We build production cells for makers of circuit boards, displays and wafers, and fit each one to a single customer's site. For this we need an enclosed micro-dispensing gantry system that lays tiny drops of solder paste, flux, underfill or sealant without touching the work. Our fixtures, tools and supplies differ from site to site, so the machine must take them without rework.

Operators load by hand from the front and reach in from the rear without opening anything. Sides and top are closed. People must be guarded to ISO 13855. If power or air fails, the tool must not fall and no medium may be driven out. Some sites bring services in through a side, below the table.

Given interfaces: fixtures bolt to M8 threads on a 100 mm grid; media come in 3 ml syringes with Luer lock, ISO 80369-7; supply is 400 V three-phase, 16 A, and dry air at 6 bar.

| Need | Target or limit |
|---|---|
| Machines a year | 60 |
| Dispensing points working together | 4 |
| Area that all four reach | 750 x 800 mm |
| Height of work with fixture | up to 80 mm |
| Work lying askew, followed by the whole row | 1 degree each way |
| Tool mass | 13 kg |
| Speed across the table | 1,500 mm/s |
| Acceleration there, full tool, anywhere | 2 g |
| Positioning accuracy, calibrated | 5 micrometres |
| Drops per point, continuous | 400 a second |
| Medium temperature | up to 60 °C |
| Width x depth x height, terminal in use | 1,650 x 1,900 x 2,000 mm |
| Mass | 800 kg |
| Guarded floor round the machine | up to 1.7 m |
| Free opening in each side | 480 x 440 mm |
| Hand leaning on the keyboard shelf | 150 N |
| Connected load | 4 kW |

The designer's answer:

**What has to move, and what must stand still**

The area, the floor space and the 2 g set the layout. I first try a moving table under a fixed bridge. An 800 mm table travelling 800 mm, between two 80 mm posts, takes 1,760 mm. The terminal needs about 160 mm more in front, so the depth is 1,920 against a limit of 1,900, and every customer's fixture would have to be accelerated too. So the table stands still and a bridge travels over it.

The table could be granite. A slab of 1.42 x 1.32 x 0.1 m weighs 544 kg at 2,900 kg/m³. A 14 mm steel plate of that size weighs 206 kg before drilling. With some 500 kg of machine round it, granite breaks the 800 kg limit. I take stress-relieved S235 plate, ground on both faces, with 167 M8 threads at 100 mm. It rests on nine pads on three bearers 500 mm apart. A thin liner seals the threads from below, because the switchgear lies under them.

The plate is 1,320 mm deep and slides in between posts 1,325 mm apart, so the frame can be welded and coated whole.

**Forces on the axes**

With a 13 kg tool I estimate 15 kg moving on Z, 23.4 kg on X and 67 kg on Y. The bad case for Y is the carriage at one end. The near side then carries half the saddles and bridge, 22 kg, and 1,015/1,150 of the carriage, 21 kg: 43 kg together.

A ball screw for 1,500 mm/s with 20 mm lead turns at 4,500 rev/min. A 20 mm screw with 1.2 m free whips at about 2,200, even with one end clamped. Ironless linear motors have neither that limit nor backlash.

- Y near side: 43 x 19.6 = 843 N needed, 1,080 N peak available. The limit there is 2.5 g.
- X: 23.4 x 19.6 = 459 N needed, 740 N available.
- Z: 15 x 19.6 = 294 N for the same 2 g, 480 N available. An air cylinder of 24 mm bore carries the 147 N of weight at about 3.4 bar.

Two spring-applied clamps hold 500 N on Z when air or power goes. Continuous force is a quarter of peak, so the near Y motor sustains only 270/43 = 6.3 m/s² as a root mean square.

The X rails are size 15, 110 mm apart. If the tool's mass sat at the nozzle tips, 2 g along Y would put 255 x 274 / (110 x 2) = 318 N on a block at the lowest Z. With the direct load and the weight I estimate 560 N, about a tenth of the dynamic rating usual for long blocks of this size.

Each end of X and Y has a hydraulic absorber of 75 J and 20 mm stroke. The near Y side brings ½ x 43 x 1.5² + 1,080 x 0.02 = 70 J with the motor still pushing. That margin is thin: above 47 kg the side needs a larger absorber, so it must be weighed before release.

**Bridge, beams and a row that lies askew**

A turning head would add mass and height to the tool. Instead the two Y motors run apart by up to 30 mm and turn the whole bridge by 1.5 degrees, so one X move follows a crooked row with all four nozzles. Each end pivots on a preloaded pair of angular-contact bearings. At 1.5 degrees the 1,150 mm span shortens by 0.4 mm, and a 120 mm link on the left gives it. Buffer rings stop the bridge at 1.8 degrees.

The bridge is steel tube, 140 x 110 x 5. Its sag under the carriage is 230 x 1,150³ / (48 x 210,000 x 6.1 million) = 0.006 mm. Aluminium would save about 12 kg but sag three times as much, and over 10 K it would grow 0.12 mm more than the steel rails screwed to it.

Each Y beam is a 70 x 70 x 5 tube on two pedestals. Bent by 1,080 N along Y, two plain pedestals 30 mm thick and 213 high would give 0.011 mm, twice the accuracy target. So each rear one has a 220 mm web welded on. The beam sags about 0.11 mm under the near side, counting the tube alone. That repeats, so it is mapped.

**Four drops at once**

Each valve is 14 mm wide. A 36 mm piezo stack gives 0.040 mm. A lever with its pivot 3.5 mm from the stack and 28 mm from the tappet makes that 0.32 mm: 0.20 is stroke, 0.01 is lost, and 0.11 presses the tappet shut. The lever turns on a 0.6 mm neck of hardened tool steel, so its pivot has neither friction nor play. Its fatigue life at 350 MPa and 400 strokes a second must be worked out before release.

Warmth eats the closing reserve. An aluminium body would take about 0.0065 mm a kelvin at the tappet, or 0.16 over an estimated 25 K, and the valve would leak. Stainless 430 takes 0.0027, or 0.07. That leaves 0.04 mm, which isn't much: if the test shows more than 25 K, the valves need more air. Air cools the stack, and a phenolic plate parts the body from the heated stainless 316 fluid block. The nozzle's fine thread sets the closing point from below.

**Open front, open rear**

Panes there would defeat hand loading, so two laser scanners watch the floor from under the frame. For a stop in 0.15 s, ISO 13855 asks 1,600 x 0.15 + 1,180 = 1,420 mm; the fields reach 1,550. Polycarbonate windows close the sides. Each side panel has a blanked opening for services.

After a stop the valve amplifier stays live and keeps the valves shut. If the mains fail the springs open them, so each feed solenoid drops out and vents its syringe.

**Making, wiring, putting together**

Sixty a year pays for no casting or moulding tools. The frame is sawn tube, the panels are laser-cut and folded, and moving plates are milled aluminium. Beams and bridge are welded, stress-relieved, then milled and ground by 1 mm with datum ridges for the rails. Only the cable cowl is sintered nylon. Guides, motors, scales, absorbers, piezo stages and controls are bought.

Cables and hoses run in flat bands: 18 lines to the right saddle, 13 on to the carriage, then a loop to the slide.

Floor and wired mounting plate go into the empty frame. The gantry is built on the table outside and slid in from the side; the table's screws are reached from below. Head, door, panels, roof and terminal follow. In service, a valve comes off by two screws from the front, and a rear cover opens the cabinet.

**Check against the brief**

- Volume: met; nothing that we make needs a mould.
- Four points: met.
- Common area: met, 831 x 934 mm, and still 904 mm deep at 1.5 degrees.
- Work height: met, 89 mm under the column, which doesn't rise with Z. The nozzles reach from 5 to 130 mm.
- Askew work: met, 1.5 degrees.
- Tool mass and 2 g: met on the estimated masses, 2.5 g at the worst place.
- Speed: to be tested.
- Accuracy: to be tested, at rest, as ISO 230-2 measures positioning. At 2 g the bridge bows about 0.03 mm, so fine drops belong in the steady part of a move.
- Drop rate and medium temperature: to be tested; the cooling is laid out for 500 a second, and the heaters limit themselves at 80 °C.
- Size: met, 1,470 x 1,688 x 1,800 mm over shelf and mains inlet.
- Mass: met by estimate, 710 kg.
- Guarded floor: to be tested; the fields reach 1.55 m. If the machine stops in 0.15 s, 130 mm is left for the scanner's response and measuring error; if these take more, the fields must grow.
- Side openings: met, 538 x 495 mm.
- Fixtures, tools, syringes, air and mains connections: met, with M8 at 100 mm, four M6 screws, ISO 80369-7, 6 bar and 400 V 16 A.
- Hand load: to be tested. One fold hinge could have to take all 19 N m, the shelf's weight included, against its 20: enough, but with little to spare. The monitor's swivel hinges each see about 300 N sideways, which their maker must confirm.
- Connected load: to be tested; rated motion, 24 V supply and valves add up to 1.9 kW before losses.
- Power or air failure: the tool holds, 500 N against 147. But without mains the valves open before the syringes have vented, so the amplifier must keep them shut until then; that isn't in the model yet. Whether a vented syringe still oozes is to be tested.

One loose end: the lamps' outer screws stand 900 mm apart in round holes with ±0.5 mm of room, while the parts may scatter by ±1.0. The outer holes in the roof ribs must become slots.

design.py (build123d, millimetres) builds the pieces and their assembly, and ends with product, the parts list, where each made piece names the folder of its shop programs. Its other words: bodies: what moves as one, the first standing still; joins: how the copies of a body hold; joints: a tree, each at 0 in the pose drawn; stops: copies that meet at the end of a range; loops: pins that close a linkage; followers: pushed along until they touch; springs: their two ends; cables: drawn only; order: each copy with the way it comes from, and how far; show: about six seconds of the product at work; along: threaded on before the wire is fixed; yearly: how many are made in a year; spec: the ratings, loads, sizes and flows of such a product; drives: what moves each axis; tools: tool points with their payload. Part 1 of 6:

FILE: design.py
"""Enclosed micro-dispensing gantry: three direct-drive linear axes, a turning bridge and four piezo jet valves."""

import math
from collections import namedtuple
from functools import cache

from build123d import *


# ---------------------------------------------------------------- sizes

# Frame
WIDTH, DEPTH, HEIGHT = 1470, 1485, 1800
POST, RAIL_WIDE, RAIL_NARROW = 80, 80, 40
TUBE_WALL, TUBE_R = 3, 4
FRAME_Z, WAIST_Z, ROOF_T = 92, 880, 2
TOP_Z = HEIGHT - ROOF_T
OPEN_X, OPEN_Y = WIDTH / 2 - POST, DEPTH / 2 - POST
INNER_X = WIDTH / 2 - RAIL_NARROW
FACE_Y = 740
FLOOR_Z = FRAME_Z + RAIL_NARROW
FOOT_D, FOOT_T, FOOT_THREAD, FOOT_NUT_T, FOOT_WASHER_T = 80, 10, 20, 10, 3
FOOT_PLATE, FOOT_PLATE_T, FOOT_SPIGOT, FOOT_SPIGOT_H = 78, 8, 73, 12
BEARER_W, BEARER_H, BEARER_YS = 60, 80, (-480, 20, 520)
PAD_W, PAD_L, PAD_T, PAD_STOCK, PAD_XS = 40, 130, 9.5, 10, (-600, 0, 600)
TIE_SCREW_XS, FLOOR_TIE_Y = (-450, 0, 450), 425
FACE_STOCK, CAP_STOCK = 1, 0.5  # milled and ground off a weldment's long faces, or the table's two together; ground off the bridge's ends
RIVET_NUTS, RIVET_NUT_FOLD = {4: (6, 5), 5: (7, 6)}, 1.5  # by thread: hole and length of thread; the length of the fold behind the wall
CLINCH_HOLE = 5.4  # self-clinching nut M4

# Panels, roof and glazing
SHEET_T, PANEL_DEEP, PANEL_GAP, FLANGE_HOLE = 1.5, 25, 2, 13
SIDE_SCREW_YS, CROSS_SCREW_XS = (-370, 0, 370), (-550, -100, 100, 550)
FIT_GAP = 1  # between the welded frame and a panel's top or a roof rib; washers take it up
SIDE_PANEL_H, FRONT_PANEL_H = (WAIST_Z - FRAME_Z - 2 * rail - FIT_GAP for rail in (RAIL_WIDE, RAIL_NARROW))
PANEL_Z = (FRAME_Z + WAIST_Z - FIT_GAP) / 2
FRONT_PANEL_X = (PANEL_GAP - OPEN_X, 18)
HATCH_W, HATCH_H, HATCH_GAP, HATCH_LAP = 588, 545, 1, 25
RIB_L, RIB_LEG, RIB_YS = 1200, 30, (OPEN_Y - RAIL_NARROW - FIT_GAP, 210)
PANE_T, PANE_SET_BACK, PANE_PLAY = 6, 1.5, 2  # the play, at the top, lets the pane grow with heat
BEAD_W, BEAD_H, BEAD_GROOVE = 20, 12, (PANE_T + 0.2, 10)
SILL_W, SILL_H, SILL_Y, SILL_PITCH = 25, 10, -678, 250
BUSH_D, BUSH_BORE, BUSH_BARB = 25, 22, 0.4  # cable bushes
SERVICE_AT, SERVICE_W, SERVICE_H, SERVICE_LAP = (-290, 560), 540, 450, 22  # the rear opening
POST_CABLE_Y, POST_CABLE_ZS, FLOOR_PORT_AT = -680, (700, 1640), (-100, -480)
COWL_X, COWL_TOP_X, COWL_Y, COWL_DEEP, COWL_H, COWL_SHOULDER, COWL_WALL = (555, 652), 620, 663, 40, 365, 200, 3
RISER_XS, RISER_Y = (574, 604, 634), 683

# Door
DOOR_X, DOOR_Z, DOOR_DEEP, DOOR_WASHER_T = (20, 652), (133.6, 835), 20, 1.6
DOOR_PIVOT, DOOR_OPENS = (643, -733), 100
DOOR_PIN_D, DOOR_PIN_L, DOOR_PIN_DEEP, DOOR_SPACER_H = 6, 150, 12, 4.5  # the door can rise by 0.5
STAY_DOOR_AT, STAY_RAIL_AT, STAY_Z, STAY_W, STAY_T, STAY_PIN_D = (493, -728), (430, -690), 830, 18, 3, 8
DOOR_HINGE_X, DOOR_HINGE_ZS, DOOR_HINGE_PITCH, DOOR_HINGE_L = 633, (243, 721), 48, 70
DOOR_EARTH_Z, DOOR_STOP_X = 181, 160
LOCK_X, LOCK_ZS, LOCK_THREAD, CAM_L, CAM_T = 48, (177, 790), 16, 40, 4
PULL_AT, PULL_W, PULL_H, PULL_RIM = (105, 482), 40, 137, 5
RIVET_XS, RIVET_Z = (153, 278, 403), 482
CONTROL_AT, CONTROL_W, CONTROL_H, CONTROL_T = (518, 688), 120, 170, 3
SWITCH_UP, SWITCH_PLATE, SWITCH_SCREWS = 24, 92, 68
BUTTON_DOWN, BUTTON_PITCH, STOP_COLLAR_H, BUTTON_HOLE = 60, 38, 18, 22.3  # IEC 60947-5-1 mounting hole

# Table
TABLE_W, TABLE_D, TABLE_T, TABLE_Z = 1420, 1320, 15, 896
GRID, GRID_COUNT, GRID_Y, GRID_MOUTH = 100, 13, -30, 16
TABLE_THICK, LINER_T, LINER_INSET = TABLE_T - FACE_STOCK, 0.8, 5
PAD_TOP = TABLE_Z - TABLE_THICK - LINER_T
FIXTURE_XS, FIXTURE_Y = (-450, -150, 150, 450), -633
DATUM_XS, DATUM_Y = (-550, 550), 520
DOWEL_FIT = 0.02  # a dowel's hole is so much under its size where it is pressed in, and so much over where it locates

# Miniature ball guides, sizes 15 and 12
Guide = namedtuple("Guide", "rail_w rail_h pitch height block_w block_l holes thread_l gap")
GUIDE_15, GUIDE_12 = Guide(15, 10, 40, 16, 32, 59, 25, 4, 4), Guide(12, 8, 25, 13, 27, 46, 20, 3.5, 3)
RIDGE_W, SHOULDER_H = 3, 1.5  # each rail is pressed against a datum edge that is cut with its seat

# Ironless linear motors: the track's length, depth and thickness, the coil's length, and the peak force, four times the rated one
Motor = namedtuple("Motor", "length deep thick coil_l peak")
Y_MOTOR, X_MOTOR, Z_MOTOR = Motor(1290, 85, 30, 240, 1080), Motor(1080, 63, 30, 200, 740), Motor(270, 57, 25, 140, 480)
SPINE, POLE_PITCH, MAGNET_T, COIL_T, AIR_GAP = 15, 30, 3, 7, 0.8
TRACK_SCREW_PITCH, TRACK_SCREW_EDGE = 45, 7
READER_L, READER_W, READER_H, READER_PITCH, READER_SPACE = 36, 14, 15, 18, 16
SCALE_W, SCALE_T, LIMIT_MAGNET, LIMIT_ASIDE = 8, 0.3, (12, 6, 2), 11  # the limit magnets lie beside the read head's path
STOP_L, STOP_W, STOP_T, STOP_PITCH = 60, 22, 15, 24
Z_BUFFER, BUFFER_UP, BUFFER_STUD = 10, 8, 6  # the buffer is as high as it is wide
ABSORBER_THREAD, ABSORBER_PITCH, ABSORBER_L, ABSORBER_STROKE, ABSORBER_ROD, ABSORBER_NUT = 16, 1.5, 75, 20, 8, (19, 5)

# Y modules
BEAM, BEAM_WALL, BEAM_R, BEAM_L, BEAM_X, BEAM_Z = 70, 5, 10, 1300, 635, 1143
PEDESTAL_T, PEDESTAL_X, PEDESTAL_TOE, PEDESTAL_Y = 30, (622, 705), 60, 635
PEDESTAL_H = BEAM_Z - BEAM / 2 + FACE_STOCK - TABLE_Z
PEDESTAL_BOLT_XS, PEDESTAL_PIN_XS, BEAM_BOLT_XS = (610, 675), (585, 645), (656, 684)
PEDESTAL_PIN_UNDER = 0.04  # the head of a pedestal's diamond pin is ground so much under its shank
WEB_L, WEB_T = 220, 10
END_T, END_X, END_Z, REAR_END_Z = 10, (620, 708), (1099, 1181), 1028
TIE_BOLT_XS, TIE_BOLT_Z = (642, 678), 1046
BED_W, BED_T, BED_L, BED_X = 60, 10 - FACE_STOCK, 1230, 678
Y_RAIL_L, Y_RAIL_Z = 1296, 1160
Y_SCALE_L, Y_SCALE_Z, Y_READER_Y = 1000, 1136, -92  # the read head's screws lie clear of bridge and link
TRACK_X, TRACK_Z = 625, BEAM_Z + BEAM / 2 + BED_T
POCKET_PITCH, POCKET_W, POCKET_DEEP, POCKET_FLOOR = 267, 28, 13, 6
ABSORBER_BLOCK_Y, ABSORBER_BLOCK_T, ABSORBER_BLOCK_Z, ABSORBER_SCREW_Z = -595, 26, (1110, 1144), 1137
FRONT_ABSORBER, REAR_ABSORBER, REAR_EAR = (621, 1122), (609, 1150), 13  # x and z
SADDLE_X, SADDLE_Y, SADDLE_L, SADDLE_T, SADDLE_Z = BEAM_X - GUIDE_15.height, 505, 240, 18, 1110
Y_BLOCK_Y, STRIKER_L, STRIKER_T, STRIKER_H = 90, 20, 12, 17
Y_ENDS = (ABSORBER_BLOCK_Y + STOP_L / 2, BEAM_L / 2 - 1)  # the absorbers' faces
Y_RANGE = tuple(end + way * (ABSORBER_STROKE + SADDLE_L / 2) - SADDLE_Y for end, way in zip(Y_ENDS, (1, -1)))
COIL_HEAD_X, COIL_HEAD_H, COIL_SCREW_X = (607, 623), 28, 614
COIL_SCREW_YS, SINK_SCREW_YS = (-100, -30, 30, 100), (-65, 65)
SIDE_SINK_T, SIDE_SINK_Z, SIDE_FINS, SIDE_FIN_T, SIDE_FIN_GAP, SIDE_FIN_DEEP = 17, TRACK_Z + 2, 10, 3.2, 5, 10
SIDE_SINK_H = SIDE_FINS * (SIDE_FIN_T + SIDE_FIN_GAP) - SIDE_FIN_GAP
TOP_SINK_H, TOP_FINS, TOP_FIN_T, TOP_FIN_GAP, TOP_FIN_DEEP, TOP_SINK_FOOT = 30, 5, 4, 7, 18, 5
TOP_SINK_W = TOP_FINS * (TOP_FIN_T + TOP_FIN_GAP) - TOP_FIN_GAP

# Cable bands
LINE_D, Y_LINES, X_LINES, BAND_X = 5, 18, 13, 667
TRAY_X, TRAY_L, TRAY_T, TRAY_SCREW_YS = (612, 726), 1270, 3, (-400, -160, 160, 400)  # a pane that is pushed in meets the tray before the shelf
TRAY_FIXED_Y, TRAY_SLOT_TRAVEL = TRAY_SCREW_YS[2], 3  # the screw next to the band's clamp locates the tray, and the others lie in slots along it
TRAY_Z = TRACK_Z + Y_MOTOR.thick
MAT_L, MAT_T, MAT_YS = 200, 2, (-427, -212, 3, 218, 433)
BAND_CLAMP_Y, BAND_CLAMP_SPAN, BAND_CLAMP_T = 110, 100, 3
GRIP_W, GRIP_H, GRIP_END, FIXED_GRIP_Y, MOVING_GRIP_Y, BAND_FALL_Y = 16, 10, 9, 600, 610, 585
SHELF_T, SHELF_X, SHELF_Z = 3, (590, 722), SIDE_SINK_Z + SIDE_SINK_H
X_BAND_Y, X_GRIP_X, X_LOOP_R = 570, 70, 50

# Bridge and its pivots
BRIDGE_L, BRIDGE_D, BRIDGE_H, BRIDGE_WALL, BRIDGE_R, BRIDGE_CAP_T = 1067, 110, 140, 5, 10, 12 - CAP_STOCK
BRIDGE_FACE, BRIDGE_Z = 510, 1175
BRIDGE_END = BRIDGE_L / 2 + BRIDGE_CAP_T
BRIDGE_TOP = BRIDGE_Z + BRIDGE_H / 2 - FACE_STOCK
BRIDGE_CABLE_X, BRIDGE_CABLE_UP, BRIDGE_PORT_X, BRIDGE_EARTH_X = 490, 20, -40, 400
PIVOT_X, PIVOT_Y, PIVOT_Z = 575, 565, 1148
LINK_L = 2 * (PIVOT_Y - SADDLE_Y)
PIN_D, PIN_L, PIN_THREAD, PIN_THREAD_L, BEARING_D, BEARING_RACE, BEARING_W = 12, 80, 10, 16, 32, 18.4, 10
EYE_R, EYE_H, EYE_LIP, EYE_PLAY, EYE_FLANGE_T, EYE_FLANGE_W, EYE_BOLTS = 20, 50, 2, 1, 14, 100, (76, 30)
SLEEVE_L, OUTER_SLEEVE, INNER_SLEEVE = EYE_H - EYE_LIP - 2 * BEARING_W, (25, 31.9), (12.1, 17)
PIVOT_BUSH_L, PIVOT_BUSH = 18, (PIN_D, INNER_SLEEVE[1] - 0.02)
FORK_W, FORK_LUG, FORK_WEB, FORK_SCREWS = 28, 12, 5, (14, 64)
FORK_GAP = EYE_H + 2 * EYE_PLAY
FORK_H, FORK_BACK = FORK_GAP + 2 * FORK_LUG, SADDLE_X - SADDLE_T - PIVOT_X
# An arm of the right eye plays between two buffer rings on the saddle. The controller keeps the bridge within 1.5 degrees; the rings stop it at 1.8.
SKEW_ARM_L, SKEW_ARM_T, SKEW_GAP, SKEW_STUD_D, SKEW_STUD_THREAD, SKEW_STUD_THREAD_L, SKEW_RING_D, SKEW_RING_T = 150, 10, 5, 10, 8, 13, 24, 5
SKEW_STUD_L = SKEW_ARM_T + 2 * (SKEW_GAP + SKEW_RING_T)
SKEW = round(math.degrees(math.asin(SKEW_GAP / (SKEW_ARM_L + SKEW_RING_D / 2))), 2)
END_BLOCK_L, END_BLOCK_H, END_BLOCK_SCREWS = 42, 32, 70
X_RAIL_L, X_RAIL_SPAN, X_TRACK_Z, X_SCALE_L, X_SCALE_Y = 1100, 110, 1200, 960, 520
X_ABSORBER, CAP_EAR = (480, 1084), 13  # y and z

# X carriage and Z axis
HEAD_X = 25
CARRIAGE_W, CARRIAGE_T, CARRIAGE_Z, CARRIAGE_WEB, X_BLOCK_X = 180, 28, (1100, BRIDGE_TOP + READER_SPACE), 12, 60
CARRIAGE_Y = BRIDGE_FACE - GUIDE_15.height
X_TRAVEL, X_STRIKER_W, X_STRIKER_H = 440, 40, 24
X_RANGE = (-X_TRAVEL - HEAD_X, X_TRAVEL - HEAD_X)
X_COIL_SCREW_XS, X_COIL_HEAD = (-82, -70, 70, 82), 12  # the screws lie beside the column
X_READER_X, X_BRACKET_W, X_BRACKET_T, X_BRACKET_SCREWS = 48, 40, 10, 22
MAST_T, MAST_W, MAST_FOOT_W, MAST_Y, MAST_TOP_Y, MAST_SCREW_XS = 3, 76, 42, (468, 616), 526, (-14, 8)
COLUMN_W, COLUMN_T, COLUMN_Z, COLUMN_FLOOR, CHANNEL_W = 120, 38, (985, 1410), 12, 76
COLUMN_Y = CARRIAGE_Y - CARRIAGE_T
COLUMN_BOLTS = (30, X_RAIL_SPAN)
COLUMN_POCKET_Z, COLUMN_POCKETS, COLUMN_RIB_PITCH, COLUMN_RIB_T, COLUMN_POCKET_W, COLUMN_POCKET_DEEP = 1100, 5, 40, 5, 26, 8
Z_RAIL_L, Z_RAIL_SPAN, Z_BLOCK_SPAN, Z_RANGE = 375, 96, 140, (-45, 80)
Z_TRACK_X, Z_TRACK_Z, Z_COIL_Z, Z_COIL_HEAD, Z_STOP_X = 20, 1202, 1185, 13, 26
Z_STOP_ZS = [Z_COIL_Z + end + way * (Z_MOTOR.coil_l / 2 + Z_BUFFER + STOP_L / 2) for end, way in zip(Z_RANGE, (-1, 1))]
Z_SCALE_L, Z_SCALE_Y, Z_READER_Z = 170, 440, 1280
SLIDE_W, SLIDE_T, SLIDE_Z, SLIDE_MID, SLIDE_EAR_H = 128, 12, (1070, 1300), 1165, 40
SLIDE_Y = COLUMN_Y - COLUMN_T - GUIDE_12.height
CROWN_T, CROWN_BOLT_X, CYLINDER_D, CYLINDER_BORE, CYLINDER_L = 12, 49, 28, 24, 180
RAIL_CLAMP_L, RAIL_CLAMP_PITCH, RAIL_CLAMP_PORTS = 44, 46, 24
COMB_T, COMB_X, COMB_DEEP, COMB_SCREWS = 3, (-60, 96), 53, 90

# Head
TOOL_W, TOOL_T, TOOL_Z, TOOL_Y = 90, 12, (1005, 1290), SLIDE_Y - SLIDE_T
TOOL_BOLT_X, TOOL_BOLT_ZS, TOOL_EARTH_AT = 25, (1170, 1278), (-33, 1138)
CHEEK_T, CHEEK_L, CHEEK_Z, CHEEK_SCREW_ZS, CHEEK_HOLLOW, CHEEK_HOLLOW_R = 8, 98, (1044, 1136), (1082, 1122), 7, 50
BOARD_W, BOARD_H, BOARD_T, BOARD_Z, BOARD_HOLES, SPACER_H = 80, 84, 1.6, 1224, (70, 74), 8
HOOD_H, HOOD_DEEP, HOOD_SCREWS = 88, 52, 40
BUS_SOCKET, LIGHT_SOCKET, SENSOR_SOCKET, VALVE_SOCKET_XS, VALVE_SOCKET_Y = (0, 35), (34, -16), (34, -4), (-21, -7, 7, 21), -36
OPTICS, OPTICS_L, OPTICS_Y, OPTICS_CAP_T, OPTICS_SCREW_YS = 32, 70, 265, 3, (313, 328)
CAMERA_W, CAMERA_T, CAMERA_L, CAMERA_TILT, CAMERA_AT = 16, 22, 70, 40, (-61, 5)
CAMERA_SCREWS, STROBE_SCREW_YS, SENSOR_Y = (24, 36), (26, 36), 325
SENSOR_SCREW_YS, SENSOR_FLANGE_T = (18, 33), 4

# Valves: y from the tappet's axis, z from the top of the fluid block
VALVE_XS, VALVE_Y, VALVE_Z = (-24.5, -9.5, 9.5, 24.5), 346, 964
VALVE_W, VALVE_COVER_T, VALVE_YS, VALVE_H, HEEL_Y, HEEL_H, HEAT_BREAK_T = 14, 2, (-10, 42), 68, (13, 22), 9, 1.5
VALVE_ROOM_Y, VALVE_ROOM_Z, VALVE_ROOM_R, ROOT_ROOM_Y, LEVER_SIDE_GAP = (-5, 38.5), (12, 62), 2.2, 16, 0.3
VALVE_TAB_Y, VALVE_TAB_H, VALVE_TAB_SCREW_ZS = 0, 20, (76, 83.5)
VALVE_AIR_Y, VALVE_VENT_Z, VALVE_PLUG_Y, VALVE_LEAD_Y, GROMMET_D, GROMMET_L = 14, 28, 35, 36, 3.6, 8
# The stack's 0.040 mm are 0.32 at the tappet: 0.2 of stroke, 0.01 lost to spring and neck, and 0.11 that press it on its seat with some 55 N.
# A warming body takes 0.0027 a kelvin of these. Stack and body get 6 W at 500 shots a second, and 20 l of air a minute keep them within 25 K: 0.07.
# The lever's neck bends by 0.41 degrees, which is 350 MPa.
LEVER_PIVOT, LEVER_NECK, LEVER_NOTCH_R, LEVER_T, LEVER_TIP_Z, LEVER_TOP, LEVER_RATIO, TAPPET_STROKE = (28, 13), 0.6, 2, 9, 17, 22, 8, 0.2
ANVIL_Y, LEVER_ROOT_Y, LEVER_ROOT_Z, LEVER_SCREW_YS = (-3, 4), (18.5, 33.5), (2, LEVER_PIVOT[1] - LEVER_NOTCH_R), (22.5, 29.5)
STACK, STACK_L, STACK_TIP, TIP_R, DIMPLE_R, DIMPLE_DEEP = 7, 36, 3, 4, 5, 0.3
STACK_Y, STACK_Z = LEVER_PIVOT[0] * (1 - 1 / LEVER_RATIO), LEVER_TOP + STACK_TIP
TAPPET_D, TAPPET_L, COLLAR_D, COLLAR_T, COLLAR_HUB = 2, 34, 5, 2, 3
GUIDE_D, GUIDE_H, GUIDE_FLANGE, GUIDE_FLANGE_T, SEAL_GROOVE, SPRING_BORE = 5.5, 5, 7, 2, (3.6, 1.3), 6
SPRING_D, SPRING_WIRE, SPRING_COILS, SPRING_FREE = 4.8, 0.8, 6, 13  # 28 N: preloads the stack with 220 N, and opens the valve in 0.2 ms
SPRING_L = LEVER_TIP_Z - COLLAR_T - GUIDE_H
FLUID_Y, FLUID_H, CHANNEL_Z, LUER_Y, NOZZLE_H = (-25, 12), 14, -5.7, -19, 4
# The closing point is set from below, on the machine: the nozzle is screwed against the shut tappet, 0.007 mm to 5 degrees, and locked.
NOZZLE_THREAD, NOZZLE_PITCH, NOZZLE_THREAD_L, NOZZLE_NUT, NOZZLE_NOSE, NOZZLE_NOSE_L, NOZZLE_GROOVE = 8, 0.5, 3, (10, 2), 6, 7, (4.5, 1.4)
HEATER_AT, HEATER_D, HEATER_L, THERMISTOR_AT, THERMISTOR_D, THERMISTOR_L = (3.5, -6), 3, 8, (3.5, -11), 1.6, 6
LUER_MOUTH, LUER_TIP, LUER_TAPER, LUER_L, LUER_TOP = 4.3, 3.94, 0.06, 7.5, 8  # Luer lock, ISO 80369-7
SYRINGE_D, SYRINGE_BORE, SYRINGE_L, SYRINGE_RIM, CAP_Z = 11, 9.5, 73, (12.2, 1.2), (66, 84)
SYRINGE_Z = LUER_TOP - (LUER_MOUTH - LUER_TIP) / LUER_TAPER
SYRINGE_TOP = SYRINGE_Z + SYRINGE_L
STAGE_Y, STAGE_Z, STAGE_SCREW_ZS, TRIM = (-24, TOOL_Y - TOOL_T - VALVE_Y), (91, 144), (101, 134), 0.15
SOLENOID_Y, SOLENOID_H, SOLENOID_SCREW_YS = (-15, 11), 40, (-11, 7)

# Monitor and keyboard
MONITOR_W, MONITOR_H, MONITOR_T, MONITOR_HUMP, SCREEN_W, SCREEN_H = 542, 335, 30, 10, 476, 268
MONITOR_X, MONITOR_Y, MONITOR_Z, VESA = -364, -768, 1621, 100
CARRIER_T, CARRIER_Y = 5, MONITOR_Y + MONITOR_T + MONITOR_HUMP
SWIVEL_AT, SWIVEL_ZS, KNUCKLE_D, KNUCKLE_L = (-648, -742), (1469, 1775), 12, 12
HINGE_BAR_T, HINGE_BAR_Y, HINGE_BAR_Z, HINGE_BAR_PITCH = 8, (-735, -695), (1452, 1780), 137
FOLD_AT, FOLD_XS, DESK_TILT = (-775, 1443), (-612, -116), 19
DESK_T, DESK_TOP, DESK_X, DESK_Y, DESK_LIP, DESK_LIP_XS = 2, -5, (-630, -45), (-130, -8), 11, ((-630, -575), (-246, -191))
DESK_BEARER_T, DESK_BEARER_INSET = 4, 14
KEYBOARD_W, KEYBOARD_D, KEYBOARD_T, KEYBOARD_X, KEY_PITCH = 435, 115, 7, -410, 19
TOUCH_PAD_W, TOUCH_PAD_D = 140, 105

# Controls and services
PLATE_X, PLATE_Y, PLATE_TOP, PLATE_T, PLATE_FOOT = (-30, 640), BEARER_YS[0] + BEARER_W / 2, 850, 2, 40
PLATE_SCREW_XS, PLATE_SCREW_Z = (40, 560), 830
DIN_L, DIN_W, DIN_H, DIN_X, DIN_Z = 580, 35, 7.5, 310, 700  # top-hat rail, EN 60715
DUCT_W, DUCT_H, DUCT_PITCH, DUCT_ZS, FLOOR_DUCT_AT = 40, 60, 20, (600, 335), (668, 60)
MAINS_D, CLAMP_BASE, CLAMP_WIDE, DOOR_CLAMP_AT, FLOOR_CLAMP_Y = 10, 2, 38, (587, 460), -620
INLET_CLIP_Y, EARTH_CLIP_XS, PLATE_CLIPS = 590, (575, 530), ((627, 470), (330, 775))
Device = namedtuple("Device", "w h deep xs z")
RAIL_DEVICES = {"Terminal block": Device(56, 60, 45, (60,), DIN_Z), "Breaker": Device(54, 85, 70, (120,), DIN_Z), "Contactor": Device(45, 78, 90, (180, 240), DIN_Z),
                "Safety relay": Device(45, 100, 110, (300,), DIN_Z), "Input module": Device(100, 100, 70, (380,), DIN_Z), "Power supply": Device(70, 124, 125, (480,), DIN_Z),
                "Fuse block": Device(45, 100, 110, (560,), DIN_Z)}
PLATE_DEVICES = {"Servo drive": Device(50, 170, 150, (60, 120, 180, 240), 468), "Line filter": Device(50, 170, 85, (320,), 468),
                 "Piezo amplifier": Device(200, 170, 160, (480,), 468), "Controller": Device(250, 110, 70, (160,), 225)}
FAN, FAN_T, FAN_AT, FAN_SCREWS = 120, 38, (400, 700), 105
INLET_AT, INLET, INLET_SCREWS = (500, 260), 75, 60
FRAME_EARTH_X, TABLE_EARTH_AT = -80, (50, -580)
REAR_EARTH_AT, PLATE_EARTH_AT, TOOTHED_T, LUG_T, LUG_L, LUG_BARREL = (400, 260), (-15, 760), 0.8, 0.8, 18, 4.5
AIR_AT, AIR_SCREWS, GRILLE_AT = (200, 480), 160, (-150, 260)
SCANNER, SCANNER_T, SCANNER_SCREWS, LAMP_L = 100, 33, 70, 1000

# ---------------------------------------------------------------- features

WAY = {"+X": (1, 0, 0), "-X": (-1, 0, 0), "+Y": (0, 1, 0), "-Y": (0, -1, 0), "+Z": (0, 0, 1), "-Z": (0, 0, -1)}
PITCH = {2: 0.4, 2.5: 0.45, 3: 0.5, 4: 0.7, 5: 0.8, 6: 1, 8: 1.25, 10: 1.5, 16: 2, 20: 2.5, 22: 1.5}
CLEARANCE = {2: 2.4, 2.5: 2.9, 3: 3.4, 4: 4.5, 5: 5.5, 6: 6.6, 8: 9, 10: 11}
CAP_HEAD = {2: 3.8, 2.5: 4.5, 3: 5.5, 4: 7, 5: 8.5, 6: 10, 8: 13, 10: 16}
KEY = {2: 1.5, 2.5: 2, 3: 2.5, 4: 3, 5: 4, 6: 5, 8: 6, 10: 8}
NUT_FLATS, NUT_T, THIN_NUT_T = {3: 5.5, 4: 7, 5: 8, 6: 10, 10: 16, 20: 30}, {4: 3.2, 6: 5.2, 10: 8.4}, {5: 2.5, 6: 3, 20: FOOT_NUT_T}
WASHERS = {5: (5.3, 10, FIT_GAP), 10: (10.5, 20, 2), 20: (21, 37, FOOT_WASHER_T)}
SHOULDER_HEADS = {8: (13, 5.5), 10: (16, 7), 12: (18, 9)}  # ISO 7379
LEAD_IN = 0.4
ON_FACE, UNDER_FACE = (Align.CENTER, Align.CENTER, Align.MIN), (Align.CENTER, Align.CENTER, Align.MAX)

# A group of like holes: they start at the points, on a face that looks along way. mouth is a countersink's diameter, recess a counterbore's diameter and depth, pitch a thread's.
Holes = namedtuple("Holes", "kind d way points depth through mouth recess pitch", defaults=(True, 0, None, 0))


def vector(way):
    return Vector(WAY[way] if isinstance(way, str) else way)


def at(point, way="+Z", along=None):
    """The place whose z axis points along way, and whose x axis along the other."""
    return Plane(point, x_dir=vector(along) if along else None, z_dir=vector(way)).location


def row(count, pitch, middle=0):
    return [middle + (k - (count - 1) / 2) * pitch for k in range(count)]


def both(size):
    return (-size / 2, size / 2)


def mid(span):
    return (span[0] + span[1]) / 2


def grid(xs, ys, zs):
    xs, ys, zs = (v if isinstance(v, (list, tuple)) else [v] for v in (xs, ys, zs))
    return [(x, y, z) for x in xs for y in ys for z in zs]


def drilled(d, way, points, depth, through=True, mouth=0):
    return Holes("drill", d, way, points, depth, through, mouth)


def cleared(thread, way, points, depth):
    return Holes("drill", CLEARANCE[thread], way, points, depth)


def countersunk(thread, way, points, depth):
    return Holes("drill", CLEARANCE[thread], way, points, depth, mouth=round(2.24 * thread + 0.05, 1))


def counterbored(thread, way, points, depth, sunk=None):
    return Holes("drill", CLEARANCE[thread], way, points, depth, recess=(CAP_HEAD[thread] + 1, sunk or thread + 0.4))


def tapped(thread, way, points, depth, through=False, mouth=0, pitch=None):
    return Holes("tap", thread, way, points, depth, through, mouth, pitch=pitch or PITCH[thread])


def nutted(thread, way, points, wall=TUBE_WALL):
    """Holes for rivet nuts, whose small countersunk heads lie flush."""
    hole = RIVET_NUTS[thread][0]
    return Holes("drill", hole, way, points, wall, True, hole + 1)


def reamed(d, way, points, depth, through=False):
    return Holes("ream", d, way, points, depth, through, round(d + 2 * LEAD_IN, 1))


def dowelled(d, way, points, depth, through=False, pressed=False):
    return reamed(round(d - DOWEL_FIT if pressed else d + DOWEL_FIT, 2), way, points, depth, through)


def bored(d, way, points, depth):
    return Holes("bore", d, way, points, depth, False, d + 2 * LEAD_IN)


def dimple(way, start, r, depth):
    return Holes("ball", 2 * r, way, [start], depth, False)


def only(holes, keep):
    return holes._replace(points=[p for p in holes.points if keep(*p)])


def pilot(holes):
    """Diameter and depth of the hole that is drilled before a tap or reamer."""
    if holes.kind == "tap":
        return round(holes.d - holes.pitch + 0.001, 2 if holes.d < 3 else 1), holes.depth + 3 * holes.pitch
    return round(holes.d - 0.16, 1) if holes.d < 13 else holes.d - 0.5, holes.depth + 1


def drill(builder, *groups):
    """Cuts groups of holes. The part keeps its blank and its hole table for the shop."""
    blank = builder.part
    for holes in groups:
        with Locations(*[at(point, holes.way) for point in holes.points]):
            if holes.kind == "ball":
                with Locations((0, 0, holes.d / 2 - holes.depth)):
                    Sphere(holes.d / 2, mode=Mode.SUBTRACT)
            else:
                Cylinder(holes.d / 2, holes.depth, align=UNDER_FACE, mode=Mode.SUBTRACT)
            if holes.kind in ("tap", "ream") and not holes.through:
                Cylinder(pilot(holes)[0] / 2, pilot(holes)[1], align=UNDER_FACE, mode=Mode.SUBTRACT)
            if holes.recess:
                Cylinder(holes.recess[0] / 2, holes.recess[1], align=UNDER_FACE, mode=Mode.SUBTRACT)
            if holes.mouth:
                Cone(holes.d / 2, holes.mouth / 2, (holes.mouth - holes.d) / 2, align=UNDER_FACE, mode=Mode.SUBTRACT)
    builder.part.blank, builder.part.holes = blank, groups


def block(xs, ys, zs, mode=Mode.ADD):
    with Locations((mid(xs), mid(ys), mid(zs))):
        Box(abs(xs[1] - xs[0]), abs(ys[1] - ys[0]), abs(zs[1] - zs[0]), mode=mode)


def boss(d, length, point=(0, 0, 0), way="+Z", mode=Mode.ADD):
    with Locations(at(point, way)):
        Cylinder(d / 2, length, align=ON_FACE, mode=mode)


def hexagon(flats, length, z=0, mode=Mode.ADD):
    with BuildSketch(Plane.XY.offset(z)) as outline:
        RegularPolygon(flats / 2, 6, major_radius=False)
    extrude(outline.sketch, amount=length, mode=mode)


def turned(*profile):
    """Revolves a profile of (radius, z) about z."""
    with BuildSketch(Plane.XZ) as half:
        Polygon(*profile, align=None)
    revolve(half.sketch, Axis.Z)


def tube(plane, w, h, length, wall=TUBE_WALL, r=TUBE_R):
    """A length of hollow section, centred on the plane."""
    with BuildSketch(plane) as section:
        RectangleRounded(w, h, r)
        RectangleRounded(w - 2 * wall, h - 2 * wall, r - wall, mode=Mode.SUBTRACT)
    extrude(section.sketch, amount=length / 2, both=True)


def flange(plane, start, end, high, t):
    """A right-angle flange, inside radius t, on the edge start to end of a sheet that lies on the plane, to the left of that edge."""
    a, b = plane.from_local_coords(start), plane.from_local_coords(end)
    along = (b - a).normalized()
    with BuildSketch(Plane(a, x_dir=along.cross(plane.z_dir), z_dir=-along)) as section:
        with Locations((0, 2 * t)):
            Circle(2 * t)
            Circle(t, mode=Mode.SUBTRACT)
        Rectangle(2 * t, 2 * t, align=Align.MIN, mode=Mode.INTERSECT)
        with Locations((t, 2 * t)):
            Rectangle(t, high - 2 * t, align=Align.MIN)
    extrude(section.sketch, amount=(b - a).length, dir=along)


def pan(plane, w, h, deep, t, sides="SENW"):
    """A sheet of w by h overall, centred on the plane, with flanges on the sides named."""
    x0, x1, y0, y1 = (way * (size / 2 - 2 * t * (side in sides)) for way, size, side in ((-1, w, "W"), (1, w, "E"), (-1, h, "S"), (1, h, "N")))
    corners = [(x0, y0), (x1, y0), (x1, y1), (x0, y1)]
    with BuildSketch(plane) as face:
        Polygon(*corners, align=None)
    extrude(face.sketch, amount=t)
    for k, side in enumerate("SENW"):
        if side in sides:
            flange(plane, corners[k], corners[(k + 1) % 4], deep, t)


# A face that looks to the front, with the sheet behind it: x to the right, y down.
FRONT = Plane((0, 0, 0), x_dir=(1, 0, 0), z_dir=(0, 1, 0))

# ---------------------------------------------------------------- frame

POST_H = TOP_Z - FRAME_Z
SWIVEL_SCREW_YS, SWIVEL_LEAF_XS, FOLD_LEAF_XS = (27, 42), (22, 38), (-18, -6)
SIDE_HOLE_X, CROSS_HOLE_Y = RAIL_NARROW / 2 - FLANGE_HOLE, FLANGE_HOLE - RAIL_WIDE / 2
CROSS_Y = FACE_Y - RAIL_WIDE / 2
DOOR_STOP_Y = DOOR_DEEP + STOP_W / 2 - FACE_Y
COWL_SCREW_XS, COWL_SCREW_Y, COWL_FOOT_T = (575, 630), COWL_Y + COWL_DEEP + 10, 7
POST_PORTS = drilled(BUSH_D, "+X", grid(POST / 2, POST_CABLE_Y + OPEN_Y + POST / 2, [z - FRAME_Z for z in POST_CABLE_ZS]), TUBE_WALL)
RISER_PORTS = drilled(BUSH_D, "+Z", grid([-x for x in RISER_XS], CROSS_Y - RISER_Y, RAIL_NARROW / 2), RAIL_NARROW)
PAD_BOLTS = cleared(8, "-Z", grid(0, both(GRID), 0), PAD_T)
DOOR_PIVOT_HOLE = DOOR_PIN_D + 0.1
BEARER_Z, BEARER_WALL, RAIL_TOP = PAD_TOP - PAD_T - BEARER_H / 2, TUBE_WALL + 1, RAIL_NARROW / 2
HINGE_BAR_SCREWS = grid(HINGE_BAR_T - OPEN_X, mid(HINGE_BAR_Y), row(3, HINGE_BAR_PITCH - 20, mid(HINGE_BAR_Z)))
POST_NUTS = nutted(5, "+X", [(POST / 2, y + OPEN_Y + POST / 2, z - FRAME_Z) for _, y, z in HINGE_BAR_SCREWS])
SIDE_RAIL_NUTS = [nutted(5, way, grid(SIDE_HOLE_X, SIDE_SCREW_YS, z)) for way, z in zip(("-Z", "+Z"), both(RAIL_WIDE))]
DOOR_STOP_NUTS = [nutted(4, way, grid(row(2, STOP_PITCH, DOOR_STOP_X), DOOR_STOP_Y + CROSS_Y, z)) for way, z in zip(("-Z", "+Z"), both(RAIL_NARROW))]
BOTTOM_RAIL_NUTS = (nutted(5, "+Z", grid(CROSS_SCREW_XS, CROSS_HOLE_Y, RAIL_TOP)), DOOR_STOP_NUTS[1])
FRONT_RAIL_NUTS = (nutted(5, "-Z", grid(CROSS_SCREW_XS[:2], CROSS_HOLE_Y, -RAIL_TOP) + grid(STAY_RAIL_AT[0], STAY_RAIL_AT[1] + CROSS_Y, -RAIL_TOP)),
                   nutted(4, "+Z", grid(row(5, SILL_PITCH), SILL_Y + CROSS_Y, RAIL_TOP)), DOOR_STOP_NUTS[0])
REAR_RAIL_NUTS = (nutted(5, "-Z", grid(CROSS_SCREW_XS, CROSS_HOLE_Y, -RAIL_TOP)), nutted(4, "+Z", grid([-x for x in COWL_SCREW_XS], CROSS_Y - COWL_SCREW_Y, RAIL_TOP)))
TIE_NUTS, SCANNER_NUTS = nutted(5, "+Y", grid(TIE_SCREW_XS, RAIL_TOP, 0)), nutted(5, "-Y", grid(both(SCANNER_SCREWS), -RAIL_TOP, 0))
BEARER_NUTS = nutted(5, "+Y", grid(PLATE_SCREW_XS, BEARER_W / 2, PLATE_SCREW_Z - BEARER_Z), BEARER_WALL)
FRAME_EARTH = tapped(4, "-Y", [(FRAME_EARTH_X, -BEARER_W / 2, 0)], BEARER_WALL, True)


def make_post():
    with BuildPart() as post:
        tube(Plane.XY.offset(POST_H / 2), POST, POST, POST_H)
    return post.part


def make_monitor_post():
    with BuildPart() as post:
        tube(Plane.XY.offset(POST_H / 2), POST, POST, POST_H)
        drill(post, POST_NUTS, POST_PORTS)
    return post.part


def make_foot_plate():
    with BuildPart() as plate:
        with BuildSketch():
            RectangleRounded(FOOT_PLATE, FOOT_PLATE, TUBE_R - 1)
        extrude(amount=-FOOT_PLATE_T)
        with BuildSketch():
            RectangleRounded(FOOT_SPIGOT, FOOT_SPIGOT, TUBE_R)  # locates in the post
        extrude(amount=FOOT_SPIGOT_H)
        drill(plate, tapped(FOOT_THREAD, "+Z", [(0, 0, FOOT_SPIGOT_H)], FOOT_PLATE_T + FOOT_SPIGOT_H, True))
    return plate.part


def make_side_rail():
    with BuildPart() as rail:
        tube(Plane.XZ, RAIL_NARROW, RAIL_WIDE, 2 * OPEN_Y)
        drill(rail, *SIDE_RAIL_NUTS)
    return rail.part


def make_bottom_rail():
    with BuildPart() as rail:
        tube(Plane.YZ, RAIL_WIDE, RAIL_NARROW, 2 * OPEN_X)
        drill(rail, *BOTTOM_RAIL_NUTS, drilled(DOOR_PIVOT_HOLE, "+Z", grid(DOOR_PIVOT[0], DOOR_PIVOT[1] + CROSS_Y, RAIL_TOP), TUBE_WALL))
    return rail.part


def make_front_rail():
    with BuildPart() as rail:
        tube(Plane.YZ, RAIL_WIDE, RAIL_NARROW, 2 * OPEN_X)
        drill(rail, *FRONT_RAIL_NUTS, drilled(DOOR_PIVOT_HOLE, "-Z", grid(DOOR_PIVOT[0], DOOR_PIVOT[1] + CROSS_Y, -RAIL_TOP), TUBE_WALL))
    return rail.part


def make_rear_rail():
    with BuildPart() as rail:
        tube(Plane.YZ, RAIL_WIDE, RAIL_NARROW, 2 * OPEN_X)
        drill(rail, *REAR_RAIL_NUTS, RISER_PORTS)
    return rail.part


def make_tie(*more):
    """Across the frame, under the roof."""
    with BuildPart() as tie:
        tube(Plane.YZ, RAIL_NARROW, RAIL_NARROW, 2 * INNER_X)
        drill(tie, TIE_NUTS, *more)
    return tie.part


def make_floor_tie():
    """Carries the floor, and under it a scanner"""
    return make_tie(SCANNER_NUTS)


def make_bearer():
    with BuildPart() as bearer:
        tube(Plane.YZ, BEARER_W, BEARER_H, 2 * INNER_X, BEARER_WALL, TUBE_R + 1)
        drill(bearer, BEARER_NUTS, FRAME_EARTH)
    return bearer.part


def make_rivet_nut(thread, wall):
    """What is screwed on bears on the flush head. The fold that the tool raises behind the wall is left out"""
    with BuildPart() as nut:
        hole, length = RIVET_NUTS[thread]
        r, neck, body, fold = thread / 2, thread / 2 + 0.25, hole / 2, -wall - RIVET_NUT_FOLD
        turned((neck, 0), (body + 0.5, 0), (body, -0.5), (body, fold - length), (r, fold - length), (r, fold), (neck, fold))
    return nut.part


def make_table_pad():
    with BuildPart() as pad:
        with BuildSketch():
            RectangleRounded(PAD_W, PAD_L, 5)
        extrude(amount=PAD_T)
        drill(pad, PAD_BOLTS)
    return pad.part


FOOT_NUT_Z = FRAME_Z - FOOT_PLATE_T - FOOT_WASHER_T - FOOT_NUT_T
FOOT_HEX_TOP, FOOT_H = FOOT_NUT_Z - 4, 125


def make_foot():
    with BuildPart() as foot:
        Cylinder(FOOT_D / 2, FOOT_T, align=ON_FACE)
        chamfer(foot.edges().filter_by(GeomType.CIRCLE), 1)
        hexagon(NUT_FLATS[FOOT_THREAD], FOOT_HEX_TOP - FOOT_T, FOOT_T)
        boss(FOOT_THREAD, FOOT_H)
    return foot.part


# ---------------------------------------------------------------- panels, roof and glazing

def flange_holes(xs, high):
    """Screw holes in a panel's top and bottom flanges, from inside."""
    return [cleared(5, way, grid(xs, FLANGE_HOLE, z), SHEET_T) for way, z in zip(("+Z", "-Z"), both(high - 2 * SHEET_T))]


SIDE_PANEL_HOLES = flange_holes(SIDE_SCREW_YS, SIDE_PANEL_H)
FRONT_PANEL_HOLES = flange_holes([x - mid(FRONT_PANEL_X) for x in CROSS_SCREW_XS[:2]], FRONT_PANEL_H)
REAR_PANEL_HOLES = flange_holes(CROSS_SCREW_XS, FRONT_PANEL_H)
HATCH_STUDS = drilled(8, "+Y", grid(both(HATCH_W - HATCH_LAP), SHEET_T, both(HATCH_H - HATCH_LAP)), SHEET_T)


def on_rear(place, xs=0, zs=0, y=0):
    """Points about a place on the rear panel, which stands turned round."""
    return [(-place[0] + x, y, place[1] - PANEL_Z + z) for x, _, z in grid(xs, 0, zs)]


FAN_HOLES = cleared(4, "-Y", on_rear(FAN_AT, both(FAN_SCREWS), both(FAN_SCREWS)), SHEET_T)
INLET_HOLES = cleared(4, "+Y", on_rear(INLET_AT, both(INLET_SCREWS), both(INLET_SCREWS), SHEET_T), SHEET_T)
REAR_EARTH_HOLE = cleared(4, "-Y", on_rear(REAR_EARTH_AT), SHEET_T)
AIR_HOLES = cleared(5, "-Y", on_rear(AIR_AT, both(AIR_SCREWS), 40), SHEET_T)
SERVICE_SCREWS = (row(3, SERVICE_W / 2), both(SERVICE_H + SERVICE_LAP))
SERVICE_NUTS = drilled(CLINCH_HOLE, "+Y", on_rear(SERVICE_AT, *SERVICE_SCREWS, SHEET_T), SHEET_T)
SERVICE_HOLES = cleared(4, "-Y", grid(SERVICE_SCREWS[0], 0, SERVICE_SCREWS[1]), SHEET_T)
DUCT_SCREWS = row(3, 260)
FLOOR_NUTS = drilled(CLINCH_HOLE, "-Z", grid(FLOOR_DUCT_AT[0], [FLOOR_DUCT_AT[1] + y for y in DUCT_SCREWS], 0), SHEET_T)
RIB_HOLES = cleared(5, "+Y", grid(TIE_SCREW_XS, ROOF_T, -RAIL_NARROW / 2), ROOF_T)
BEAD_HOLES = cleared(5, "+Z", grid(-FLANGE_HOLE, SIDE_SCREW_YS, BEAD_H), BEAD_H)
SILL_HOLES = countersunk(4, "+Z", grid(row(5, SILL_PITCH), 0, SILL_H), SILL_H)
FLOOR_HOLES = cleared(5, "+Z", grid(TIE_SCREW_XS, both(2 * FLOOR_TIE_Y), SHEET_T), SHEET_T)
FLOOR_PORT = drilled(BUSH_D, "+Z", [(*FLOOR_PORT_AT, SHEET_T)], SHEET_T)
COWL_HOLES = cleared(4, "+Z", grid([x - COWL_X[0] for x in COWL_SCREW_XS], COWL_SCREW_Y - COWL_Y, COWL_FOOT_T), COWL_FOOT_T)
PANE_Z = WAIST_Z + BEAD_H - BEAD_GROOVE[1]
PANE_H = TOP_Z - RAIL_WIDE - WAIST_Z - 2 * (BEAD_H - BEAD_GROOVE[1]) - PANE_PLAY


def make_side_panel():
    with BuildPart() as panel:
        pan(FRONT, 2 * (OPEN_Y - PANEL_GAP), SIDE_PANEL_H, PANEL_DEEP, SHEET_T)
        with BuildSketch(FRONT):
            RectangleRounded(HATCH_W + 2 * HATCH_GAP, HATCH_H + 2 * HATCH_GAP, 2 + HATCH_GAP)
        extrude(amount=SHEET_T, mode=Mode.SUBTRACT)
        drill(panel, *SIDE_PANEL_HOLES)
    return panel.part

def make_hatch():
    """Blanks off the side panel's opening for a line that is not fitted here; it has no lock, and is not opened in service."""
    with BuildPart() as hatch:
        with BuildSketch(FRONT):
            RectangleRounded(HATCH_W, HATCH_H, 2)
        extrude(amount=SHEET_T)
    return hatch.part


def make_hatch_frame():
    """Spot-welded behind the side panel's opening"""
    with BuildPart() as frame:
        with BuildSketch(FRONT):
            RectangleRounded(HATCH_W + 2 * HATCH_LAP, HATCH_H + 2 * HATCH_LAP, 5)
            RectangleRounded(HATCH_W - 2 * HATCH_LAP, HATCH_H - 2 * HATCH_LAP, 10, mode=Mode.SUBTRACT)
        extrude(amount=SHEET_T)
        drill(frame, HATCH_STUDS)
    return frame.part


def make_front_panel():
    with BuildPart() as panel:
        pan(FRONT, FRONT_PANEL_X[1] - FRONT_PANEL_X[0], FRONT_PANEL_H, PANEL_DEEP, SHEET_T)
        drill(panel, *FRONT_PANEL_HOLES)
    return panel.part


def make_rear_panel():
    """With the service opening, the fan's outlet, the cooling inlet, and the mains and air inlets"""
    with BuildPart() as panel:
        pan(FRONT, 2 * (OPEN_X - PANEL_GAP), FRONT_PANEL_H, PANEL_DEEP, SHEET_T)
        with BuildSketch(FRONT):
            for (x, z), length in ((FAN_AT, 90), (GRILLE_AT, 200)):
                with Locations((-x, PANEL_Z - z)), GridLocations(0, 10, 1, 10):
                    SlotOverall(length, 6)
            with Locations((-SERVICE_AT[0], PANEL_Z - SERVICE_AT[1])):
                RectangleRounded(SERVICE_W, SERVICE_H, 20)
        extrude(amount=SHEET_T, mode=Mode.SUBTRACT)
        drill(panel, *REAR_PANEL_HOLES, FAN_HOLES, INLET_HOLES, REAR_EARTH_HOLE, AIR_HOLES, SERVICE_NUTS,
              drilled(45, "-Y", on_rear(INLET_AT), SHEET_T), drilled(16, "-Y", on_rear(AIR_AT, AIR_SCREWS / 2), SHEET_T))
    return panel.part


def make_service_cover():
    """Comes off from outside, for the air filter, the fan and the table's screws"""
    with BuildPart() as cover:
        with BuildSketch(FRONT):
            RectangleRounded(SERVICE_W + 2 * SERVICE_LAP, SERVICE_H + 2 * SERVICE_LAP, 8)
        extrude(amount=SHEET_T)
        drill(cover, SERVICE_HOLES)
    return cover.part


def make_roof():
    with BuildPart() as roof:
        with BuildSketch():
            RectangleRounded(WIDTH, DEPTH, TUBE_R)
        extrude(amount=ROOF_T)
    return roof.part


def make_roof_rib():
    with BuildPart() as rib:
        pan(Plane((0, RIB_LEG / 2, 0), x_dir=(1, 0, 0), z_dir=(0, 0, -1)), RIB_L, RIB_LEG, RIB_LEG, ROOF_T, "N")
        drill(rib, RIB_HOLES)
    return rib.part


def make_floor():
    with BuildPart() as floor:
        with BuildSketch():
            RectangleRounded(2 * (INNER_X - PANEL_GAP), 2 * (FACE_Y - RAIL_WIDE - PANEL_GAP), 5)
        extrude(amount=SHEET_T)
        drill(floor, FLOOR_HOLES, FLOOR_NUTS, FLOOR_PORT)
    return floor.part


def make_window():
    with BuildPart() as pane:
        with BuildSketch(Plane.YZ):
            RectangleRounded(2 * (OPEN_Y - PANEL_GAP), PANE_H, 2)
        extrude(amount=PANE_T)
    return pane.part


def make_window_bead():
    """Holds a pane's edge in its groove, and is screwed on from inside. x from the frame's outer face."""
    with BuildPart() as bead:
        with BuildSketch(Plane.XZ):
            Rectangle(BEAD_W, BEAD_H, align=(Align.MAX, Align.MIN))
            with Locations((-PANE_SET_BACK, BEAD_H)):
                Rectangle(*BEAD_GROOVE, align=Align.MAX, mode=Mode.SUBTRACT)
        extrude(amount=OPEN_Y - PANEL_GAP, both=True)
        drill(bead, BEAD_HOLES)
    return bead.part


def make_sill():
    with BuildPart() as sill:
        with BuildSketch():
            Rectangle(2 * (OPEN_X - PANEL_GAP), SILL_W)
        extrude(amount=SILL_H)
        drill(sill, SILL_HOLES)
    return sill.part


def cowl_outline(inset):
    wide, shoulder = COWL_X[1] - COWL_X[0] - inset, COWL_TOP_X - COWL_X[0] + inset
    with BuildSketch(Plane.XZ.offset(-inset)) as outline:
        with BuildLine():
            Polyline((shoulder, COWL_SHOULDER), (shoulder, COWL_H - inset), (wide, COWL_H - inset), (wide, 0), (inset, 0))
            TangentArc((inset, 0), (shoulder, COWL_SHOULDER), tangent=(0, 1))
        make_face()
    return outline.sketch


def make_cable_cowl():
    """Covers the cables that rise from the cabinet to the right Y module."""
    with BuildPart() as cowl:
        extrude(cowl_outline(0), amount=COWL_DEEP, dir=(0, 1, 0))
        extrude(cowl_outline(COWL_WALL), amount=COWL_DEEP - 2 * COWL_WALL, dir=(0, 1, 0), mode=Mode.SUBTRACT)
        block((COWL_TOP_X - COWL_X[0] + COWL_WALL, COWL_X[1] - COWL_X[0] - COWL_WALL), (0, COWL_WALL), (COWL_H - 32, COWL_H - COWL_WALL), Mode.SUBTRACT)
        block((10, COWL_X[1] - COWL_X[0] - 10), (COWL_DEEP, COWL_DEEP + 20), (0, COWL_FOOT_T))
        drill(cowl, COWL_HOLES)
    return cowl.part


def make_cable_bush(wall=TUBE_WALL):
    with BuildPart() as bush:
        r, bore, end = BUSH_D / 2, BUSH_BORE / 2, -wall - 5
        turned((bore, end), (r - 0.5, end), (r + BUSH_BARB, -wall), (r, -wall), (r, 0), (r + 2, 0), (r + 2, 1.5), (bore, 1.5))
        for sizes in ((2 * BUSH_D, 2), (2, 2 * BUSH_D)):  # slits let the barb spring
            Box(*sizes, -end, align=UNDER_FACE, mode=Mode.SUBTRACT)
    return bush.part


# ---------------------------------------------------------------- door

DOOR_MID = (mid(DOOR_X), mid(DOOR_Z))


def on_door(xs, zs, y=0):
    return [(x - DOOR_MID[0], y, z - DOOR_MID[1]) for x, _, z in grid(xs, 0, zs)]


DOOR_HINGE_HOLES = cleared(4, "-Y", on_door(DOOR_HINGE_X, [z + dz for z in DOOR_HINGE_ZS for dz in both(DOOR_HINGE_PITCH)]), SHEET_T)
DOOR_EARTH_HOLE = cleared(4, "-Y", on_door(DOOR_HINGE_X, DOOR_EARTH_Z), SHEET_T)
DOOR_CONTROL_HOLES = cleared(3, "-Y", on_door(row(2, CONTROL_W + 2, CONTROL_AT[0]), row(2, CONTROL_H + 2, CONTROL_AT[1])), SHEET_T)
DOOR_RIVETS = drilled(4.1, "-Y", on_door(RIVET_XS, RIVET_Z), SHEET_T)
DOOR_STAY_HOLE = cleared(5, "+Z", on_door(STAY_DOOR_AT[0], DOOR_Z[1], STAY_DOOR_AT[1] + FACE_Y), SHEET_T)
STAY_SHUT, STAY_OPEN = (Vector(STAY_RAIL_AT) - Vector(DOOR_PIVOT) - (Vector(STAY_DOOR_AT) - Vector(DOOR_PIVOT)).rotate(Axis.Z, angle) for angle in (0, DOOR_OPENS))
STAY_PINS = {"Stay pin": (DOOR_Z[1] - SHEET_T - STAY_Z, 5.5), "Long stay pin": (WAIST_Z - RAIL_NARROW - STAY_Z, 11)}  # length of shoulder and thread
HINGE_PIN_AT, HINGE_BLOCK_T = (DOOR_PIVOT[0] - DOOR_HINGE_X, DOOR_PIVOT[1] + FACE_Y - SHEET_T), 15
SWITCH_HOLES = cleared(4, "+Y", grid(both(SWITCH_SCREWS), 4, both(SWITCH_SCREWS)), 4)
SWITCH_THREADS = tapped(4, "+Y", grid(both(SWITCH_SCREWS), 0, both(SWITCH_SCREWS)), 6.5, True)
LOCK_BODY_L, BUTTON_THREAD, BUTTON_THREAD_L = 18, 22, 14
LOCK_THREADS = tapped(5, "+Y", [(0, PANEL_DEEP + CAM_T - 0.5, 0)], 10)


def make_door():
    with BuildPart() as door:
        pan(FRONT, DOOR_X[1] - DOOR_X[0], DOOR_Z[1] - DOOR_Z[0], DOOR_DEEP, SHEET_T)
        with BuildSketch(FRONT):
            with Locations((CONTROL_AT[0] - DOOR_MID[0], DOOR_MID[1] - CONTROL_AT[1])):
                RectangleRounded(CONTROL_W, CONTROL_H, 12)
            with Locations((PULL_AT[0] - DOOR_MID[0], DOOR_MID[1] - PULL_AT[1])):
                RectangleRounded(PULL_W - 2 * PULL_RIM + 0.4, PULL_H - 2 * PULL_RIM + 0.4, 0.5)
        extrude(amount=SHEET_T, mode=Mode.SUBTRACT)
        pivots = [drilled(DOOR_PIVOT_HOLE + 0.3, way, on_door(DOOR_PIVOT[0], z, DOOR_PIVOT[1] + FACE_Y), SHEET_T) for way, z in zip(("-Z", "+Z"), DOOR_Z)]
        drill(door, DOOR_HINGE_HOLES, DOOR_EARTH_HOLE, DOOR_CONTROL_HOLES, DOOR_RIVETS, DOOR_STAY_HOLE, drilled(LOCK_THREAD + 0.3, "-Y", on_door(LOCK_X, LOCK_ZS), SHEET_T), *pivots)
    return door.part


def make_door_stiffener():
    with BuildPart() as angle:
        pan(FRONT, RIVET_XS[-1] - RIVET_XS[0] + 30, 30, DOOR_DEEP - SHEET_T, SHEET_T, "N")
        drill(angle, drilled(DOOR_RIVETS.d, "-Y", grid([x - RIVET_XS[1] for x in RIVET_XS], 0, 0), SHEET_T))
    return angle.part


def make_hinge_block():
    with BuildPart() as hinge:
        with BuildSketch(Plane.XY.offset(-DOOR_HINGE_L / 2)):
            with Locations((-7, 0)):
                Rectangle(23, HINGE_BLOCK_T, align=Align.MIN)
        extrude(amount=DOOR_HINGE_L)
        drill(hinge, tapped(4, "+Y", grid(0, HINGE_BLOCK_T, both(DOOR_HINGE_PITCH)), HINGE_BLOCK_T, True),
              *[drilled(DOOR_PIVOT_HOLE, way, [(*HINGE_PIN_AT, z)], DOOR_HINGE_L / 2) for way, z in zip(("-Z", "+Z"), both(DOOR_HINGE_L))],
              tapped(4, "+Y", [(HINGE_PIN_AT[0], HINGE_BLOCK_T, 0)], HINGE_BLOCK_T - HINGE_PIN_AT[1] - 1.5, through=True))
    return hinge.part


def make_hinge_pin():
    with BuildPart() as pin:
        Cylinder(DOOR_PIN_D / 2, DOOR_PIN_L, align=UNDER_FACE)
        chamfer(pin.edges().filter_by(GeomType.CIRCLE), 0.3)
    return pin.part


def make_door_stay():
    """Turns on the door, and slides on a pin under the front rail until its slot ends"""
    with BuildPart() as stay:
        hole = STAY_PIN_D + 0.2
        near, far = STAY_SHUT.length - 5, STAY_OPEN.length - (hole - STAY_PIN_D) / 2
        with BuildSketch():
            SlotCenterPoint(((far + 5) / 2, 0), (0, 0), STAY_W)
            SlotCenterPoint((mid((near, far)), 0), (far, 0), hole, mode=Mode.SUBTRACT)
        extrude(amount=STAY_T)
        drill(stay, drilled(hole, "+Z", [(0, 0, STAY_T)], STAY_T))
    return stay.part


def make_control_plate():
    with BuildPart() as plate:
        with BuildSketch(FRONT):
            RectangleRounded(CONTROL_W + 20, CONTROL_H + 20, 5)
        extrude(amount=CONTROL_T)
        drill(plate, tapped(3, "-Y", grid(both(CONTROL_W + 2), 0, both(CONTROL_H + 2)), CONTROL_T, True),
              cleared(4, "-Y", grid(both(SWITCH_SCREWS), 0, row(2, SWITCH_SCREWS, SWITCH_UP)), CONTROL_T), drilled(12, "-Y", [(0, 0, SWITCH_UP)], CONTROL_T),
              drilled(BUTTON_HOLE, "-Y", grid(row(3, BUTTON_PITCH), 0, -BUTTON_DOWN), CONTROL_T))
    return plate.part


def make_lock_housing():
    with BuildPart() as housing:
        with Locations(at((0, 0, 0), "-Y")):
            Cone(16, 12, 7, align=ON_FACE)
        boss(LOCK_THREAD, LOCK_BODY_L, way="+Y")
        boss(18, 6, (0, -7, 0), "+Y", Mode.SUBTRACT)
        boss(12, 40, (0, -7, 0), "+Y", Mode.SUBTRACT)
    return housing.part


def make_lock_insert():
    with BuildPart() as insert:
        boss(17.8, 1.5, (0, -2.5, 0), "+Y")
        block(both(7), (-7, -2.5), both(7))
        boss(11.9, PANEL_DEEP + 1, (0, -1, 0), "+Y")
        block(both(8), (PANEL_DEEP, PANEL_DEEP + CAM_T - 0.5), both(8))
        drill(insert, LOCK_THREADS)
    return insert.part


def make_lock_cam():
    with BuildPart() as cam:
        with BuildSketch(FRONT):
            SlotCenterPoint((-CAM_L / 2 + 4, 0), (0, 0), 18)
        extrude(amount=CAM_T)
        chamfer(cam.edges().group_by(Axis.Y)[0], 1.5)  # rides up on the front panel's flange
        block(both(8.2), (0, CAM_T), both(8.2), Mode.SUBTRACT)
    return cam.part


def make_door_pull():
    with BuildPart() as pull:
        w, h = PULL_W - 2 * PULL_RIM, PULL_H - 2 * PULL_RIM
        with BuildSketch(FRONT):
            RectangleRounded(PULL_W, PULL_H, 2)
        extrude(amount=-2)
        with BuildSketch(FRONT):
            RectangleRounded(w, h, 1)
        extrude(amount=18)
        with BuildSketch(Plane.XY.offset(-15)):
            Polygon((-w / 2 - 0.7, SHEET_T), (w / 2 + 0.7, SHEET_T), (w / 2, 6), (-w / 2, 6), align=None)  # snap barbs
        extrude(amount=30)
        block(both(w - 3), (-2, 16.5), both(h - 3), Mode.SUBTRACT)
    return pull.part


def make_switch_front():
    with BuildPart() as front:
        with BuildSketch(FRONT):
            RectangleRounded(SWITCH_PLATE, SWITCH_PLATE, 2)
        extrude(amount=-8)
        boss(10, 8, way="-Y", mode=Mode.SUBTRACT)
        drill(front, SWITCH_THREADS)
    return front.part
